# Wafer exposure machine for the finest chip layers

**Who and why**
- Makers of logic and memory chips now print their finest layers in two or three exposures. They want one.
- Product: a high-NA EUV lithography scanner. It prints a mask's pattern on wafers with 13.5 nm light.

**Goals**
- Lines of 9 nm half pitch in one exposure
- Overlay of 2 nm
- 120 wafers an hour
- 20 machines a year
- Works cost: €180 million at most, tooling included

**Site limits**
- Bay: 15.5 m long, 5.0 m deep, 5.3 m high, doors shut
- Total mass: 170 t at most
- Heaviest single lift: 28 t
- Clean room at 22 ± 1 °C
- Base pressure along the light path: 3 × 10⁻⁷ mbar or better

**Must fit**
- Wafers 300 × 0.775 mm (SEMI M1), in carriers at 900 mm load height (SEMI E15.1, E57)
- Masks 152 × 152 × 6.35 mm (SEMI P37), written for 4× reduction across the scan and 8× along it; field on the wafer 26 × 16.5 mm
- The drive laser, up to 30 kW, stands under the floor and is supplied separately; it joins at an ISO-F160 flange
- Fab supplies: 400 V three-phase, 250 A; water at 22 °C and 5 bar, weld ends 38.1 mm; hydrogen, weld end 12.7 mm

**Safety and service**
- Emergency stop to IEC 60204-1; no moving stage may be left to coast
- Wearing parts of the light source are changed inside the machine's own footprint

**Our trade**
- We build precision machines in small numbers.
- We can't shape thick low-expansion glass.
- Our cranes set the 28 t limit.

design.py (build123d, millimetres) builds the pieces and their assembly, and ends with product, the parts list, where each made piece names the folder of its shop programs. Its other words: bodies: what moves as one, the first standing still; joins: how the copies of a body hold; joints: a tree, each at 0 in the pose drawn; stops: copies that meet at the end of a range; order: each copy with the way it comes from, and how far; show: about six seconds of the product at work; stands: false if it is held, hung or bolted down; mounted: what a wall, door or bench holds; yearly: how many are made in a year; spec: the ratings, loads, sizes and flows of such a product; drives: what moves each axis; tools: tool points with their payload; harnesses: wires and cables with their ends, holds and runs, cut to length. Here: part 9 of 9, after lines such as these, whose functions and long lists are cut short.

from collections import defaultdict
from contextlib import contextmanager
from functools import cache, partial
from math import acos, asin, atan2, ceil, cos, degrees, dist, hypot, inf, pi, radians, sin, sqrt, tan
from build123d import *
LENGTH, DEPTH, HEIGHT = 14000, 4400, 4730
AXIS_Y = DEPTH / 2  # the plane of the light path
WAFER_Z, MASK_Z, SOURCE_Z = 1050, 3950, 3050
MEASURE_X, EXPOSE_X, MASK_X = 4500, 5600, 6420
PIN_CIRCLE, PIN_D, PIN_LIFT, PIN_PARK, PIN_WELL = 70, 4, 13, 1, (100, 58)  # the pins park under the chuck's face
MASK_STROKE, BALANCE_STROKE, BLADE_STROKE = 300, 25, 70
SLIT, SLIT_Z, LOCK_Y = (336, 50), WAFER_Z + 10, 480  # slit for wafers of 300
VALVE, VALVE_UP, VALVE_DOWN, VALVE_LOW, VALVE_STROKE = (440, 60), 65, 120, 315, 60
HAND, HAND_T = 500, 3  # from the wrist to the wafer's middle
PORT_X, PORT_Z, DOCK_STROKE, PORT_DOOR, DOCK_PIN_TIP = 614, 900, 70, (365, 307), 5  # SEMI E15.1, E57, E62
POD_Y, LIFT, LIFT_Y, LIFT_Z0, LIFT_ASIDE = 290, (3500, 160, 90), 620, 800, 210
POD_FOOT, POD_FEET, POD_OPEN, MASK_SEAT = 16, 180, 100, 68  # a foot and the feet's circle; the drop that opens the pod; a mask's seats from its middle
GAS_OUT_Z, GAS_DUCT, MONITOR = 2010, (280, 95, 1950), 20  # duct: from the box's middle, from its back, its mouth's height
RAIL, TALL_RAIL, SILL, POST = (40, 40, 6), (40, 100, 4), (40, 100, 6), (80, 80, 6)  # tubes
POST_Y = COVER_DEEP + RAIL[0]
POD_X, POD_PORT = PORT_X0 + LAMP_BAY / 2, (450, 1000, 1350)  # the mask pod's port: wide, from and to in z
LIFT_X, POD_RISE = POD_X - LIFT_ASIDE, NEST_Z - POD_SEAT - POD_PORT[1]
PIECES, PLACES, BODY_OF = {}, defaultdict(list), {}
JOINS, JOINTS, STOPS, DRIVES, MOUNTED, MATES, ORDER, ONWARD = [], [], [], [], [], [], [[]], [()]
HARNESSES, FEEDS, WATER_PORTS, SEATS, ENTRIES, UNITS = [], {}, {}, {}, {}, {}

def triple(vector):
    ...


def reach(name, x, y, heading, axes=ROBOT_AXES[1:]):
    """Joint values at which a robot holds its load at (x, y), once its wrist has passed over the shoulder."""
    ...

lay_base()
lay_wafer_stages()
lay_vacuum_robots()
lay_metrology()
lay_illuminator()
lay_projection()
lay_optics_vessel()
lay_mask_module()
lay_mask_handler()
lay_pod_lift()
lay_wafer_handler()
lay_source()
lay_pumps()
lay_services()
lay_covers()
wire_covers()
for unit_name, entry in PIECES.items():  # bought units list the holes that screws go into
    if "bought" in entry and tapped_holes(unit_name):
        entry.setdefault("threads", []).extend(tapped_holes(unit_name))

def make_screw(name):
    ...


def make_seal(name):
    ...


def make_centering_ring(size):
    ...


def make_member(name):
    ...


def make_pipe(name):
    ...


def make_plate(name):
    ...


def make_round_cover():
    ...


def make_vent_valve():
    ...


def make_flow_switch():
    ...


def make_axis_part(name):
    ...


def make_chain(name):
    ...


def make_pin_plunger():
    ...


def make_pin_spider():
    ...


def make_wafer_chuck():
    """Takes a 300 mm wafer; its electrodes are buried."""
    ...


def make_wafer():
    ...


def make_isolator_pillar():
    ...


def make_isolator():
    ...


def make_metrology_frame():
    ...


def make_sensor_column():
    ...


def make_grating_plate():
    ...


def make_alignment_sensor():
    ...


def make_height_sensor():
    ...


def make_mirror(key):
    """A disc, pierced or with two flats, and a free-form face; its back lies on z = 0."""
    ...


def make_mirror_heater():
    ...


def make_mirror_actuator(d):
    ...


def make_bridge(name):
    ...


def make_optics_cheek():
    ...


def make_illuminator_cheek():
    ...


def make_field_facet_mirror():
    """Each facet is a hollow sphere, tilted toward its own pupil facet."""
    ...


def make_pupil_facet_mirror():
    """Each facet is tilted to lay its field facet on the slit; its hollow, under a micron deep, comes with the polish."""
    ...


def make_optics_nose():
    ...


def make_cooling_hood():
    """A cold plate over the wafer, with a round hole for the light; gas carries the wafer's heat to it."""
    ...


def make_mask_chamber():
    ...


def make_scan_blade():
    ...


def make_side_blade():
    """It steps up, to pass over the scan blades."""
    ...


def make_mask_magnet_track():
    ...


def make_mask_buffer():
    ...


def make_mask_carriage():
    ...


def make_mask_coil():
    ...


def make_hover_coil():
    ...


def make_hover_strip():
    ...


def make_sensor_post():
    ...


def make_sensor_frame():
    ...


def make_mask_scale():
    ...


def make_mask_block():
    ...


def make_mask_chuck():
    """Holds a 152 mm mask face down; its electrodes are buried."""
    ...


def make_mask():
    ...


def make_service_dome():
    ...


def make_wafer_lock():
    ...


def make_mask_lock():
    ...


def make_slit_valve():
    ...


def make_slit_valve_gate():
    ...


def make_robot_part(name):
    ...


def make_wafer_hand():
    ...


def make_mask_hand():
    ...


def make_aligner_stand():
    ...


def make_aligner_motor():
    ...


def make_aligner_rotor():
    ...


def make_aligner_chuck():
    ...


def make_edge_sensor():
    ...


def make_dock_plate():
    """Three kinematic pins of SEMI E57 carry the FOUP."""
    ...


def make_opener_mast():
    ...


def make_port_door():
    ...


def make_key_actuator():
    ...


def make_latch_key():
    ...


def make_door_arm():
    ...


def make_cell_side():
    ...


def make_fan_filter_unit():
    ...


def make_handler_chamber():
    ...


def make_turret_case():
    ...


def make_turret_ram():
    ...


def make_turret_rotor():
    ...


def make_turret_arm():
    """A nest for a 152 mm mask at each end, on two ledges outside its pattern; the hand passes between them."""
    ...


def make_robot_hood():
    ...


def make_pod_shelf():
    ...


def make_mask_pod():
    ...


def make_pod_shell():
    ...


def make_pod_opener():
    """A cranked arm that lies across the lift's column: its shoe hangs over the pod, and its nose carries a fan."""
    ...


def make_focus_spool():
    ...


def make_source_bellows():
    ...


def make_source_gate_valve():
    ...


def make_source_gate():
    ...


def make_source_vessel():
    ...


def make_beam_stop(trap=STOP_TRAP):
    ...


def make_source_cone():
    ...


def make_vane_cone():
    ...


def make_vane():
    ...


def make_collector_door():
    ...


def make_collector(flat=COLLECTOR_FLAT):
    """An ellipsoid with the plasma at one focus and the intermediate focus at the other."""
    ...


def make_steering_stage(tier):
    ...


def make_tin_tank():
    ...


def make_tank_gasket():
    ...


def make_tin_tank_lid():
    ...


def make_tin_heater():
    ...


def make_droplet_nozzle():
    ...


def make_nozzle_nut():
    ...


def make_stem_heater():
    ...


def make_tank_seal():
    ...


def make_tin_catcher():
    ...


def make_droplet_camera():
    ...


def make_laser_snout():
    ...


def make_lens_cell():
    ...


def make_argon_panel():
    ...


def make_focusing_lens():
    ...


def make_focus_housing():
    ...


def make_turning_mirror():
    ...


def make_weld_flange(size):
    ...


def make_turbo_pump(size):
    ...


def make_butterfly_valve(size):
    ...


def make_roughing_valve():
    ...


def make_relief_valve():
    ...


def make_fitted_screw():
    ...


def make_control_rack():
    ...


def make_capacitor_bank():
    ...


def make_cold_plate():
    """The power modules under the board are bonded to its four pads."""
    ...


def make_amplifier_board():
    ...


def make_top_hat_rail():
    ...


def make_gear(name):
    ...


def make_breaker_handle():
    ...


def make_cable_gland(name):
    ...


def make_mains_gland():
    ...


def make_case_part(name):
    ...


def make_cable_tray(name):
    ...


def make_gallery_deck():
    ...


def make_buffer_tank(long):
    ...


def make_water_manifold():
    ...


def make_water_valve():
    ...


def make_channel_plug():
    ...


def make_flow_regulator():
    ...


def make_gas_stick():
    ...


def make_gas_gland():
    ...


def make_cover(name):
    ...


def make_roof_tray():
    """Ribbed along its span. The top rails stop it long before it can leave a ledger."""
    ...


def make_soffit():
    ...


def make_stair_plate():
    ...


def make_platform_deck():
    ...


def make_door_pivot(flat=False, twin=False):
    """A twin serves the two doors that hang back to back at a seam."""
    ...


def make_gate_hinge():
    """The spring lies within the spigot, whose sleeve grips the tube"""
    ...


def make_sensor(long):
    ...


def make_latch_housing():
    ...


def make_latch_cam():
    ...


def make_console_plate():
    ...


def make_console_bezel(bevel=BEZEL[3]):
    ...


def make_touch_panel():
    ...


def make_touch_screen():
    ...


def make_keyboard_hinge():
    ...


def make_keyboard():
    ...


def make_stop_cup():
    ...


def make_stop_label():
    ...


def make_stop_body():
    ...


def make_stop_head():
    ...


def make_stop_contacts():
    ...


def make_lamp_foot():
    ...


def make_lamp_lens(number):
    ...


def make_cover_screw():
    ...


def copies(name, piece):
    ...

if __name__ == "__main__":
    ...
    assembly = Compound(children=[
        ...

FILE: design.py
        *copies("Pin plunger", make_pin_plunger()),  # Pin plunger
        *copies("Pin spider", make_pin_spider()),  # Pin spider
        *copies("Wafer chuck", make_wafer_chuck()),  # Wafer chuck
        *copies("Wafer", make_wafer()),  # Wafer
        *copies("Long chain", make_chain("Long chain")),  # Long chain
        *copies("Wafer lock", make_wafer_lock()),  # Wafer lock
        *copies("Slit valve", make_slit_valve()),  # Slit valve
        *copies("Slit valve gate", make_slit_valve_gate()),  # Slit valve gate
        *copies("Centering ring 63", make_centering_ring(63)),  # Centering ring 63
        *copies("Turbo pump 63", make_turbo_pump(63)),  # Turbo pump 63
        *copies("Vent valve", make_vent_valve()),  # Vent valve
        *copies("Lock lid", make_plate("Lock lid")),  # Lock lid
        *copies("Vacuum robot case", make_robot_part("Vacuum robot case")),  # Vacuum robot case
        *copies("Vacuum robot column", make_robot_part("Vacuum robot column")),  # Vacuum robot column
        *copies("Vacuum robot upper arm", make_robot_part("Vacuum robot upper arm")),  # Vacuum robot upper arm
        *copies("Vacuum robot forearm", make_robot_part("Vacuum robot forearm")),  # Vacuum robot forearm
        *copies("Vacuum robot wrist", make_robot_part("Vacuum robot wrist")),  # Vacuum robot wrist
        *copies("Wafer hand", make_wafer_hand()),  # Wafer hand
        *copies("Isolator pillar", make_isolator_pillar()),  # Isolator pillar
        *copies("Isolator", make_isolator()),  # Isolator
        *copies("Metrology frame", make_metrology_frame()),  # Metrology frame
        *copies("Sensor column", make_sensor_column()),  # Sensor column
        *copies("Grating plate", make_grating_plate()),  # Grating plate
        *copies("Alignment sensor", make_alignment_sensor()),  # Alignment sensor
        *copies("Height sensor", make_height_sensor()),  # Height sensor
        *copies("Illuminator sole", make_plate("Illuminator sole")),  # Illuminator sole
        *copies("Illuminator cheek", make_illuminator_cheek()),  # Illuminator cheek
        *copies("Illuminator bridge 520", make_bridge("Illuminator bridge 520")),  # Illuminator bridge 520
        *copies("Field facet mirror", make_field_facet_mirror()),  # Field facet mirror
        *copies("Illuminator bridge 320", make_bridge("Illuminator bridge 320")),  # Illuminator bridge 320
        *copies("Pupil facet mirror", make_pupil_facet_mirror()),  # Pupil facet mirror
        *copies("Mirror actuator 50", make_mirror_actuator(50)),  # Mirror actuator 50
        *copies("Mirror Relay 1", make_mirror("Relay 1")),  # Mirror Relay 1
        *copies("Mirror heater", make_mirror_heater()),  # Mirror heater
        *copies("Mirror actuator 110", make_mirror_actuator(110)),  # Mirror actuator 110
        *copies("Mirror Relay 2", make_mirror("Relay 2")),  # Mirror Relay 2
        *copies("Mirror Grazing", make_mirror("Grazing")),  # Mirror Grazing
        *copies("Optics sole", make_plate("Optics sole")),  # Optics sole
        *copies("Optics cheek", make_optics_cheek()),  # Optics cheek
        *copies("Bridge M6", make_bridge("Bridge M6")),  # Bridge M6
        *copies("Mirror M6", make_mirror("M6")),  # Mirror M6
        *copies("Mirror bridge", make_bridge("Mirror bridge")),  # Mirror bridge
        *copies("Mirror M4", make_mirror("M4")),  # Mirror M4
        *copies("Mirror M3", make_mirror("M3")),  # Mirror M3
        *copies("Mirror M2", make_mirror("M2")),  # Mirror M2
        *copies("Mirror M1", make_mirror("M1")),  # Mirror M1
        *copies("Optics nose", make_optics_nose()),  # Optics nose
        *copies("Mirror M5", make_mirror("M5")),  # Mirror M5
        *copies("Cooling hood", make_cooling_hood()),  # Cooling hood
        *copies("Vessel flange", make_plate("Vessel flange")),  # Vessel flange
        *copies("Vessel front", make_plate("Vessel front")),  # Vessel front
        *copies("Vessel rear", make_plate("Vessel rear")),  # Vessel rear
        *copies("Vessel end", make_plate("Vessel end")),  # Vessel end
        *copies("Vessel source end", make_plate("Vessel source end")),  # Vessel source end
        *copies("Focus spool", make_focus_spool()),  # Focus spool
        *copies("Source bellows", make_source_bellows()),  # Source bellows
        *copies("Vessel roof", make_plate("Vessel roof")),  # Vessel roof
        *copies("Round cover", make_round_cover()),  # Round cover
        *copies("Mask chamber", make_mask_chamber()),  # Mask chamber
        *copies("Mask chain", make_chain("Mask chain")),  # Mask chain
        *copies("Blade slide bed", make_axis_part("Blade slide bed")),  # Blade slide bed
        *copies("Blade slide carriage", make_axis_part("Blade slide carriage")),  # Blade slide carriage
        *copies("Scan blade", make_scan_blade()),  # Scan blade
        *copies("Side blade", make_side_blade()),  # Side blade
        *copies("Drift slide bed", make_axis_part("Drift slide bed")),  # Drift slide bed
        *copies("Drift slide carriage", make_axis_part("Drift slide carriage")),  # Drift slide carriage
        *copies("Mask balance mass", make_plate("Mask balance mass")),  # Mask balance mass
        *copies("Mask magnet track", make_mask_magnet_track()),  # Mask magnet track
        *copies("Mask buffer", make_mask_buffer()),  # Mask buffer
        *copies("Mask carriage", make_mask_carriage()),  # Mask carriage
        *copies("Mask coil", make_mask_coil()),  # Mask coil
        *copies("Hover coil", make_hover_coil()),  # Hover coil
        *copies("Hover strip", make_hover_strip()),  # Hover strip
        *copies("Sensor post", make_sensor_post()),  # Sensor post
        *copies("Sensor frame", make_sensor_frame()),  # Sensor frame
        *copies("Mask scale", make_mask_scale()),  # Mask scale
        *copies("Mask fine slide bed", make_axis_part("Mask fine slide bed")),  # Mask fine slide bed
        *copies("Mask fine slide carriage", make_axis_part("Mask fine slide carriage")),  # Mask fine slide carriage
        *copies("Mask fine slide table", make_axis_part("Mask fine slide table")),  # Mask fine slide table
        *copies("Mask block", make_mask_block()),  # Mask block
        *copies("Mask chuck", make_mask_chuck()),  # Mask chuck
        *copies("Mask chamber lid", make_plate("Mask chamber lid")),  # Mask chamber lid
        *copies("Service dome", make_service_dome()),  # Service dome
        *copies("Bench trestle", make_plate("Bench trestle")),  # Bench trestle
        *copies("Handler bench", make_plate("Handler bench")),  # Handler bench
        *copies("Handler chamber", make_handler_chamber()),  # Handler chamber
        *copies("Turret case", make_turret_case()),  # Turret case
        *copies("Turret ram", make_turret_ram()),  # Turret ram
        *copies("Turret rotor", make_turret_rotor()),  # Turret rotor
        *copies("Turret arm", make_turret_arm()),  # Turret arm
        *copies("Mask", make_mask()),  # Mask
        *copies("Mask lock", make_mask_lock()),  # Mask lock
        *copies("Mask robot case", make_robot_part("Mask robot case")),  # Mask robot case
        *copies("Mask hand", make_mask_hand()),  # Mask hand
        *copies("Handler chamber lid", make_plate("Handler chamber lid")),  # Handler chamber lid
        *copies("Pod robot case", make_robot_part("Pod robot case")),  # Pod robot case
        *copies("Air robot upper arm", make_robot_part("Air robot upper arm")),  # Air robot upper arm
        *copies("Air robot forearm", make_robot_part("Air robot forearm")),  # Air robot forearm
        *copies("Air robot wrist", make_robot_part("Air robot wrist")),  # Air robot wrist
        *copies("Control rack", make_control_rack()),  # Control rack
        *copies("Robot hood", make_robot_hood()),  # Robot hood
        *copies("Fan filter unit", make_fan_filter_unit()),  # Fan filter unit
        *copies("Lift foot", make_plate("Lift foot")),  # Lift foot
        *copies("Lift column", make_member("Lift column")),  # Lift column
        *copies("Pod lift bed", make_axis_part("Pod lift bed")),  # Pod lift bed
        *copies("Pod lift carriage", make_axis_part("Pod lift carriage")),  # Pod lift carriage
        *copies("Pod shelf", make_pod_shelf()),  # Pod shelf
        *copies("Pod opener", make_pod_opener()),  # Pod opener
        *copies("Mask pod", make_mask_pod()),  # Mask pod
        *copies("Pod shell", make_pod_shell()),  # Pod shell
        *copies("Handler sole", make_plate("Handler sole")),  # Handler sole
        *copies("Air robot case", make_robot_part("Air robot case")),  # Air robot case
        *copies("Air robot column", make_robot_part("Air robot column")),  # Air robot column
        *copies("Aligner stand", make_aligner_stand()),  # Aligner stand
        *copies("Aligner motor", make_aligner_motor()),  # Aligner motor
        *copies("Aligner rotor", make_aligner_rotor()),  # Aligner rotor
        *copies("Aligner chuck", make_aligner_chuck()),  # Aligner chuck
        *copies("Edge sensor", make_edge_sensor()),  # Edge sensor
        *copies("Port wall", make_plate("Port wall")),  # Port wall
        *copies("Lock wall", make_plate("Lock wall")),  # Lock wall
        *copies("Port shelf", make_plate("Port shelf")),  # Port shelf
        *copies("Port slide bed", make_axis_part("Port slide bed")),  # Port slide bed
        *copies("Port slide carriage", make_axis_part("Port slide carriage")),  # Port slide carriage
        *copies("Dock plate", make_dock_plate()),  # Dock plate
        *copies("Opener mast", make_opener_mast()),  # Opener mast
        *copies("Opener axis bed", make_axis_part("Opener axis bed")),  # Opener axis bed
        *copies("Opener axis carriage", make_axis_part("Opener axis carriage")),  # Opener axis carriage
        *copies("Port door", make_port_door()),  # Port door
        *copies("Key actuator", make_key_actuator()),  # Key actuator
        *copies("Latch key", make_latch_key()),  # Latch key
        *copies("Door arm", make_door_arm()),  # Door arm
        *copies("Cell side", make_cell_side()),  # Cell side
        *copies("Cell roof", make_plate("Cell roof")),  # Cell roof
        *copies("Source sole", make_plate("Source sole")),  # Source sole
        *copies("Source leg", make_member("Source leg")),  # Source leg
        *copies("Source table", make_plate("Source table")),  # Source table
        *copies("Centering ring 160", make_centering_ring(160)),  # Centering ring 160
        *copies("Source gate valve", make_source_gate_valve()),  # Source gate valve
        *copies("Source gate", make_source_gate()),  # Source gate
        *copies("Source vessel", make_source_vessel()),  # Source vessel
        *copies("Seal 160x102", make_seal("Seal 160x102")),  # Seal 160x102
        *copies("Beam stop", make_beam_stop()),  # Beam stop
        *copies("Flow switch", make_flow_switch()),  # Flow switch
        *copies("Vane cone", make_vane_cone()),  # Vane cone
        *copies("Vane", make_vane()),  # Vane
        *copies("Source cone", make_source_cone()),  # Source cone
        *copies("Collector door", make_collector_door()),  # Collector door
        *copies("Collector", make_collector()),  # Collector
        *copies("Steering stage 0", make_steering_stage(0)),  # Steering stage 0
        *copies("Steering stage 1", make_steering_stage(1)),  # Steering stage 1
        *copies("Steering stage 2", make_steering_stage(2)),  # Steering stage 2
        *copies("Tin tank", make_tin_tank()),  # Tin tank
        *copies("Tin heater", make_tin_heater()),  # Tin heater
        *copies("Tank gasket", make_tank_gasket()),  # Tank gasket
        *copies("Tin tank lid", make_tin_tank_lid()),  # Tin tank lid
        *copies("Droplet nozzle", make_droplet_nozzle()),  # Droplet nozzle
        *copies("Nozzle nut", make_nozzle_nut()),  # Nozzle nut
        *copies("Stem heater", make_stem_heater()),  # Stem heater
        *copies("Tank seal", make_tank_seal()),  # Tank seal
        *copies("Tin catcher", make_tin_catcher()),  # Tin catcher
        *copies("Droplet camera", make_droplet_camera()),  # Droplet camera
        *copies("Laser snout", make_laser_snout()),  # Laser snout
        *copies("Focusing lens", make_focusing_lens()),  # Focusing lens
        *copies("Lens cell", make_lens_cell()),  # Lens cell
        *copies("Focus housing", make_focus_housing()),  # Focus housing
        *copies("Focus lid", make_plate("Focus lid")),  # Focus lid
        *copies("Turning mirror", make_turning_mirror()),  # Turning mirror
        *copies("Weld flange 160", make_weld_flange(160)),  # Weld flange 160
        *copies("Beam pipe", make_pipe("Beam pipe")),  # Beam pipe
        *copies("Turbo pump 250", make_turbo_pump(250)),  # Turbo pump 250
        *copies("Butterfly valve 63", make_butterfly_valve(63)),  # Butterfly valve 63
        *copies("Butterfly valve 160", make_butterfly_valve(160)),  # Butterfly valve 160
        *copies("Butterfly valve 250", make_butterfly_valve(250)),  # Butterfly valve 250
        *copies("Roughing valve", make_roughing_valve()),  # Roughing valve
        *copies("Relief valve", make_relief_valve()),  # Relief valve
        *copies("Exhaust duct", make_pipe("Exhaust duct")),  # Exhaust duct
        *copies("Illuminator cabinet chassis", make_case_part("Illuminator cabinet chassis")),  # Illuminator cabinet chassis
        *copies("Cold plate", make_cold_plate()),  # Cold plate
        *copies("Amplifier board", make_amplifier_board()),  # Amplifier board
        *copies("Capacitor bank", make_capacitor_bank()),  # Capacitor bank
        *copies("Illuminator cabinet hood", make_case_part("Illuminator cabinet hood")),  # Illuminator cabinet hood
        *copies("Manifold leg", make_member("Manifold leg")),  # Manifold leg
        *copies("Water manifold", make_water_manifold()),  # Water manifold
        *copies("Flow regulator", make_flow_regulator()),  # Flow regulator
        *copies("Water inlet", make_pipe("Water inlet")),  # Water inlet
        *copies("Water valve", make_water_valve()),  # Water valve
        *copies("Water outlet", make_pipe("Water outlet")),  # Water outlet
        *copies("Vessel supply", make_pipe("Vessel supply")),  # Vessel supply
        *copies("Vessel return", make_pipe("Vessel return")),  # Vessel return
        *copies("Mask supply", make_pipe("Mask supply")),  # Mask supply
        *copies("Mask return", make_pipe("Mask return")),  # Mask return
        *copies("Channel plug", make_channel_plug()),  # Channel plug
        *copies("Cabinet skid", make_member("Cabinet skid")),  # Cabinet skid
        *copies("Drive cabinet chassis", make_case_part("Drive cabinet chassis")),  # Drive cabinet chassis
        *copies("Supply cabinet door", make_case_part("Supply cabinet door")),  # Supply cabinet door
        *copies("Drive cabinet hood", make_case_part("Drive cabinet hood")),  # Drive cabinet hood
        *copies("Fuse cabinet chassis", make_case_part("Fuse cabinet chassis")),  # Fuse cabinet chassis
        *copies("Fuse cabinet hood", make_case_part("Fuse cabinet hood")),  # Fuse cabinet hood
        *copies("Fuse cabinet door", make_case_part("Fuse cabinet door")),  # Fuse cabinet door
        *copies("Top hat rail", make_top_hat_rail()),  # Top hat rail
        *copies("Cable gland", make_cable_gland("Cable gland")),  # Cable gland
        *copies("Segmented gland", make_cable_gland("Segmented gland")),  # Segmented gland
        *copies("Mains gland", make_mains_gland()),  # Mains gland
        *copies("Feeder fuses", make_gear("Feeder fuses")),  # Feeder fuses
        *copies("Main breaker", make_gear("Main breaker")),  # Main breaker
        *copies("Breaker row", make_gear("Breaker row")),  # Breaker row
        *copies("Contactor", make_gear("Contactor")),  # Contactor
        *copies("Bus supply", make_gear("Bus supply")),  # Bus supply
        *copies("Control supply", make_gear("Control supply")),  # Control supply
        *copies("Terminal strip", make_gear("Terminal strip")),  # Terminal strip
        *copies("Machine controller", make_gear("Machine controller")),  # Machine controller
        *copies("Safety controller", make_gear("Safety controller")),  # Safety controller
        *copies("Heater controller", make_gear("Heater controller")),  # Heater controller
        *copies("Valve terminal", make_gear("Valve terminal")),  # Valve terminal
        *copies("Breaker handle", make_breaker_handle()),  # Breaker handle
        *copies("Socket box chassis", make_case_part("Socket box chassis")),  # Socket box chassis
        *copies("Socket box hood", make_case_part("Socket box hood")),  # Socket box hood
        *copies("Junction box chassis", make_case_part("Junction box chassis")),  # Junction box chassis
        *copies("Junction box hood", make_case_part("Junction box hood")),  # Junction box hood
        *copies("Gallery post", make_member("Gallery post")),  # Gallery post
        *copies("Gallery rear post", make_member("Gallery rear post")),  # Gallery rear post
        *copies("Gallery girder", make_member("Gallery girder")),  # Gallery girder
        *copies("Gallery deck", make_gallery_deck()),  # Gallery deck
        *copies("Buffer tank 1370", make_buffer_tank(1370)),  # Buffer tank 1370
        *copies("Buffer tank 490", make_buffer_tank(490)),  # Buffer tank 490
        *copies("Rack upright", make_member("Rack upright")),  # Rack upright
        *copies("Main tray", make_cable_tray("Main tray")),  # Main tray
        *copies("Handler tray", make_cable_tray("Handler tray")),  # Handler tray
        *copies("Mask tray", make_cable_tray("Mask tray")),  # Mask tray
        *copies("Illuminator tray", make_cable_tray("Illuminator tray")),  # Illuminator tray
        *copies("Valve cabinet chassis", make_case_part("Valve cabinet chassis")),  # Valve cabinet chassis
        *copies("Valve cabinet hood", make_case_part("Valve cabinet hood")),  # Valve cabinet hood
        *copies("Source cabinet chassis", make_case_part("Source cabinet chassis")),  # Source cabinet chassis
        *copies("Source cabinet hood", make_case_part("Source cabinet hood")),  # Source cabinet hood
        *copies("Drive cabinet door", make_case_part("Drive cabinet door")),  # Drive cabinet door
        *copies("Illuminator cabinet door", make_case_part("Illuminator cabinet door")),  # Illuminator cabinet door
        *copies("Gas box chassis", make_case_part("Gas box chassis")),  # Gas box chassis
        *copies("Gas box hood", make_case_part("Gas box hood")),  # Gas box hood
        *copies("Gas box duct", make_pipe("Gas box duct")),  # Gas box duct
        *copies("Gas monitor", make_sensor(MONITOR)),  # Gas monitor
        *copies("Gas stick", make_gas_stick()),  # Gas stick
        *copies("Hydrogen inlet", make_pipe("Hydrogen inlet")),  # Hydrogen inlet
        *copies("Gas gland", make_gas_gland()),  # Gas gland
        *copies("Hydrogen line", make_pipe("Hydrogen line")),  # Hydrogen line
        *copies("Platform post", make_member("Platform post")),  # Platform post
        *copies("Platform beam", make_member("Platform beam")),  # Platform beam
        *copies("End girder", make_member("End girder")),  # End girder
        *copies("Platform girder", make_member("Platform girder")),  # Platform girder
        *copies("Platform deck", make_platform_deck()),  # Platform deck
        *copies("Tall guard post", make_member("Tall guard post")),  # Tall guard post
        *copies("Guard bar 970", make_member("Guard bar 970")),  # Guard bar 970
        *copies("Low guard post", make_member("Low guard post")),  # Low guard post
        *copies("Guard bar 700", make_member("Guard bar 700")),  # Guard bar 700
        *copies("Guard bar 345", make_member("Guard bar 345")),  # Guard bar 345
        *copies("Gate hinge", make_gate_hinge()),  # Gate hinge
        *copies("Cover post", make_member("Cover post")),  # Cover post
        *copies("Upper end post", make_member("Upper end post")),  # Upper end post
        *copies("Front plinth", make_member("Front plinth")),  # Front plinth
        *copies("Tier rail", make_member("Tier rail")),  # Tier rail
        *copies("Door head rail", make_member("Door head rail")),  # Door head rail
        *copies("Source rail", make_member("Source rail")),  # Source rail
        *copies("Gate tube", make_member("Gate tube")),  # Gate tube
        *copies("Gate sill", make_member("Gate sill")),  # Gate sill
        *copies("End plinth", make_member("End plinth")),  # End plinth
        *copies("End head rail", make_member("End head rail")),  # End head rail
        *copies("End sill", make_member("End sill")),  # End sill
        *copies("End rail", make_member("End rail")),  # End rail
        *copies("Source top rail", make_member("Source top rail")),  # Source top rail
        *copies("Soffit", make_soffit()),  # Soffit
        *copies("Handler mullion", make_member("Handler mullion")),  # Handler mullion
        *copies("Hatch rail", make_member("Hatch rail")),  # Hatch rail
        *copies("Stage mullion", make_member("Stage mullion")),  # Stage mullion
        *copies("Upper mullion", make_member("Upper mullion")),  # Upper mullion
        *copies("Source mullion", make_member("Source mullion")),  # Source mullion
        *copies("Upper end mullion", make_member("Upper end mullion")),  # Upper end mullion
        *copies("Rear plinth", make_member("Rear plinth")),  # Rear plinth
        *copies("Rear rail", make_member("Rear rail")),  # Rear rail
        *copies("Roof ledger", make_member("Roof ledger")),  # Roof ledger
        *copies("Roof tie", make_member("Roof tie")),  # Roof tie
        *copies("Door pivot", make_door_pivot()),  # Door pivot
        *copies("Carrier door", make_cover("Carrier door")),  # Carrier door
        *copies("Handler door", make_cover("Handler door")),  # Handler door
        *copies("Stop label", make_stop_label()),  # Stop label
        *copies("Stop body", make_stop_body()),  # Stop body
        *copies("Stop head", make_stop_head()),  # Stop head
        *copies("Stop contacts", make_stop_contacts()),  # Stop contacts
        *copies("Handler strip", make_cover("Handler strip")),  # Handler strip
        *copies("Port panel", make_cover("Port panel")),  # Port panel
        *copies("Console panel", make_cover("Console panel")),  # Console panel
        *copies("Console plate", make_console_plate()),  # Console plate
        *copies("Touch panel", make_touch_panel()),  # Touch panel
        *copies("Touch screen", make_touch_screen()),  # Touch screen
        *copies("Keyboard hinge", make_keyboard_hinge()),  # Keyboard hinge
        *copies("Keyboard", make_keyboard()),  # Keyboard
        *copies("Stage door right", make_cover("Stage door right")),  # Stage door right
        *copies("Latch housing", make_latch_housing()),  # Latch housing
        *copies("Latch cam", make_latch_cam()),  # Latch cam
        *copies("Stage door left", make_cover("Stage door left")),  # Stage door left
        *copies("Stage strip", make_cover("Stage strip")),  # Stage strip
        *copies("Step panel", make_cover("Step panel")),  # Step panel
        *copies("Cover screw", make_cover_screw()),  # Cover screw
        *copies("Water door", make_cover("Water door")),  # Water door
        *copies("Source door", make_cover("Source door")),  # Source door
        *copies("Tin door", make_cover("Tin door")),  # Tin door
        *copies("Console door", make_cover("Console door")),  # Console door
        *copies("Console bezel", make_console_bezel()),  # Console bezel
        *copies("Stop door", make_cover("Stop door")),  # Stop door
        *copies("Stop cup", make_stop_cup()),  # Stop cup
        *copies("Beam door", make_cover("Beam door")),  # Beam door
        *copies("Sill pivot", make_door_pivot(flat=True)),  # Sill pivot
        *copies("Twin door pivot", make_door_pivot(twin=True)),  # Twin door pivot
        *copies("Twin sill pivot", make_door_pivot(flat=True, twin=True)),  # Twin sill pivot
        *copies("Door sensor", make_sensor(POST_Y - 4)),  # Door sensor
        *copies("Argon panel", make_argon_panel()),  # Argon panel
        *copies("Port sensor", make_sensor(POST[0] + 4)),  # Port sensor
        *copies("Corner door", make_cover("Corner door")),  # Corner door
        *copies("Mask door right", make_cover("Mask door right")),  # Mask door right
        *copies("Mask door left", make_cover("Mask door left")),  # Mask door left
        *copies("Optics door left", make_cover("Optics door left")),  # Optics door left
        *copies("Optics door right", make_cover("Optics door right")),  # Optics door right
        *copies("Lamp door", make_cover("Lamp door")),  # Lamp door
        *copies("Lamp foot", make_lamp_foot()),  # Lamp foot
        *copies("Lamp red", make_lamp_lens(0)),  # Lamp red
        *copies("Lamp green", make_lamp_lens(1)),  # Lamp green
        *copies("Lamp blue", make_lamp_lens(2)),  # Lamp blue
        *copies("Filler panel", make_cover("Filler panel")),  # Filler panel
        *copies("Source panel", make_cover("Source panel")),  # Source panel
        *copies("Gate door left", make_cover("Gate door left")),  # Gate door left
        *copies("Gate door right", make_cover("Gate door right")),  # Gate door right
        *copies("End front panel", make_cover("End front panel")),  # End front panel
        *copies("End door", make_cover("End door")),  # End door
        *copies("End middle panel", make_cover("End middle panel")),  # End middle panel
        *copies("End stop panel", make_cover("End stop panel")),  # End stop panel
        *copies("End rear panel", make_cover("End rear panel")),  # End rear panel
        *copies("Stair plate", make_stair_plate()),  # Stair plate
        *copies("Platform door", make_cover("Platform door")),  # Platform door
        *copies("Upper end panel", make_cover("Upper end panel")),  # Upper end panel
        *copies("Rear panel", make_cover("Rear panel")),  # Rear panel
        *copies("Left panel", make_cover("Left panel")),  # Left panel
        *copies("Track panel", make_cover("Track panel")),  # Track panel
        *copies("Roof tray", make_roof_tray()),  # Roof tray
        *copies("Seal 396x122", make_seal("Seal 396x122")),  # Seal 396x122
        *copies("Seal 404x404", make_seal("Seal 404x404")),  # Seal 404x404
        *copies("Seal 3780x2260", make_seal("Seal 3780x2260")),  # Seal 3780x2260
        *copies("Seal 750", make_seal("Seal 750")),  # Seal 750
        *copies("Seal 1404x2304", make_seal("Seal 1404x2304")),  # Seal 1404x2304
        *copies("Seal 380", make_seal("Seal 380")),  # Seal 380
        *copies("Seal 2060x200", make_seal("Seal 2060x200")),  # Seal 2060x200
        *copies("Seal 258", make_seal("Seal 258")),  # Seal 258
        *copies("Seal 1734x2344", make_seal("Seal 1734x2344")),  # Seal 1734x2344
        *copies("Seal 920", make_seal("Seal 920")),  # Seal 920
        *copies("Seal 110", make_seal("Seal 110")),  # Seal 110
        *copies("Screw M12x45", make_screw("Screw M12x45")),  # Screw M12x45
        *copies("Screw M10x45", make_screw("Screw M10x45")),  # Screw M10x45
        *copies("Screw M8x110", make_screw("Screw M8x110")),  # Screw M8x110
        *copies("Screw M8x35", make_screw("Screw M8x35")),  # Screw M8x35
        *copies("Screw M6x30", make_screw("Screw M6x30")),  # Screw M6x30
        *copies("Screw M10x35", make_screw("Screw M10x35")),  # Screw M10x35
        *copies("Screw M4x10", make_screw("Screw M4x10")),  # Screw M4x10
        *copies("Screw M6x20", make_screw("Screw M6x20")),  # Screw M6x20
        *copies("Screw M16x70", make_screw("Screw M16x70")),  # Screw M16x70
        *copies("Screw M24x120", make_screw("Screw M24x120")),  # Screw M24x120
        *copies("Screw M20x120", make_screw("Screw M20x120")),  # Screw M20x120
        *copies("Screw M4x8", make_screw("Screw M4x8")),  # Screw M4x8
        *copies("Tank screw", make_screw("Tank screw")),  # Tank screw
        *copies("Fitted screw", make_fitted_screw()),  # Fitted screw
        *copies("Screw M10x180", make_screw("Screw M10x180")),  # Screw M10x180
    ])


def move(seconds, *settings):
    return {"move": {name: value for setting in settings for name, value in setting.items()}, "seconds": seconds}


def scan(way, field):
    """One exposure: the mask runs eight times as far as the wafer, against its balance mass."""
    return {"mask scan": way * 160, "mask balance": -way * 6, "stage B x": way * 20, "stage B y": 26 * field, "blade left": 50 + 50 * way, "blade right": 50 - 50 * way}


SHOW_DOORS = ["carrier door 1", *[f"{bay} door {side} {k + 1}" for bay, pairs in (("stage", 2), ("optics", 5)) for side in ("left", "right") for k in range(pairs)]]
SHOW_LATCHES = [name + " latch" for name in (*SHOW_DOORS, "lamp door 1") if name + " latch" in BODY_OF.values()]

product = {
    "name": "High NA EUV lithography scanner",
    "yearly": 20,
    "pieces": PIECES,
    "bodies": {body: [copy for copy in BODY_OF if BODY_OF[copy] == body] for body in dict.fromkeys(["frame", *BODY_OF.values()])},
    "joins": JOINS,
    "joints": JOINTS,
    "stops": STOPS,
    "drives": DRIVES,
    "tools": [{"on": "Wafer chuck-1", "at": [MEASURE_X, AXIS_Y, WAFER_Z], "payload_kg": 0.13},
              {"on": "Wafer chuck-2", "at": [EXPOSE_X, AXIS_Y, WAFER_Z], "payload_kg": 0.13},
              {"on": "Mask chuck-1", "at": [MASK_X, AXIS_Y, MASK_Z], "payload_kg": 0.35},
              {"on": "Dock plate-1", "at": [PORT_X - DOCK_STROKE, AXIS_Y, PORT_Z], "payload_kg": 9},
              {"on": "Pod shelf-1", "at": [POD_X, POD_Y, POD_PORT[1]], "payload_kg": 3},
              *[{"on": f"{hand}-{k}", "at": triple((at * Pos(HAND, 0, HAND_T)).position), "payload_kg": kg}
                for hand, kg in (("Wafer hand", 0.13), ("Mask hand", 0.35)) for k, at in enumerate(PLACES[hand], 1)]],

    "harnesses": HARNESSES,
    "stands": False,
    "mounted": MOUNTED,  # anchored to the fab's floor
    "order": ORDER[0],
    "show": [move(0.3, dict.fromkeys(SHOW_LATCHES, 90)),
             move(1.2, dict.fromkeys(SHOW_DOORS, 85), scan(-1, 0), {"lamp door 1": 65, "pod lift": 1500, "port dock": DOCK_STROKE, "load lock inner gate": VALVE_STROKE}),
             move(0.7, scan(1, 0), {"stage A x": 140, "stage A y": 100, "pod lift": POD_RISE + POD_OPEN, "aligner": 180}),
             move(0.3, scan(1, 1), {"stage A y": -100}, dict.fromkeys(("pod key", "front key", "rear key"), 90)),
             move(0.7, scan(-1, 1), {"stage A x": -140, "aligner": 360, "pod lift": POD_RISE, "pod shell": POD_OPEN, "port pull": DOCK_STROKE}),
             move(0.7, {"stage A y": -LOCK_Y, "stage B y": LOCK_Y, "mask scan": -MASK_STROKE, "port drop": 360}, reach("pod robot", POD_X, POD_Y + 360, -90)),
             move(1.2, {"stage A x": EXPOSE_X - MEASURE_X, "stage B x": 4300 - EXPOSE_X, "turret turn": 180, "air robot shoulder": -90}, reach("pod robot", POD_X, POD_Y + 180, -90)),
             move(0.6, {"stage A y": 0, "stage B pins": PIN_LIFT, "wafer B": PIN_LIFT - PIN_PARK, "mask scan": 0}, reach("pod robot", POD_X, POD_Y, -90)),
             move(1, reach("unload robot", 4300, AXIS_Y + LOCK_Y, 0))],
    # Supplies: 400 V 3~ 250 A from the fab to the fuse cabinet's main breaker; from its breakers 400 V 3~ to the source cabinet and, through two contactors,
    # to the 400 V DC bus of the stage amplifiers; 230 V to racks, pumps, fans and the three tin heaters; 24 V 20 A to controllers, valves, consoles, lamp, stops and interlocks
    # Stop circuit, category 1: three stops, the door, port and lid sensors, the flow switches and the gas monitor go to the safety controller. It drops the laser's permit, the heaters' contactor
    # and the valves with hydrogen and argon at once; the stages brake under power in 0.1 s and land; after 0.3 s it drops the two contactors and the safe torque off of all seven racks.
    # A loss of the mains starts the same braking, on the capacitors. The chucks keep their voltage. Vacuum and water valves hang on the racks' buses, and shut without current
    # The watts are the inlet's rating; the loads that are drawn take about 40 kW of it, behind 80 A fuses
    # Mass: about 150 t, dry, without the drive laser and the pumps under the floor
    "spec": {"size": [LENGTH, DEPTH, HEIGHT], "grams": 150e6, "volts": 400, "watts": 150000, "wafer": 300, "mbar": 1e-7, "bar": 5, "range_c": [21, 23],
             "meets": ["H2", "H2 plasma", "tin"], "mates": MATES,
             "flows": [{"of": "water", "bar": 5, "in": WATER_PORTS["Water inlet"], "out": WATER_PORTS["Water outlet"], "bore": 16}],
             "vacuum": ["Base floor-1", "Vessel roof-1", "Mask chamber-1", "Handler chamber-1", "Source vessel-1", "Wafer lock-1", "Wafer lock-2", "Mask lock-1"]},
}
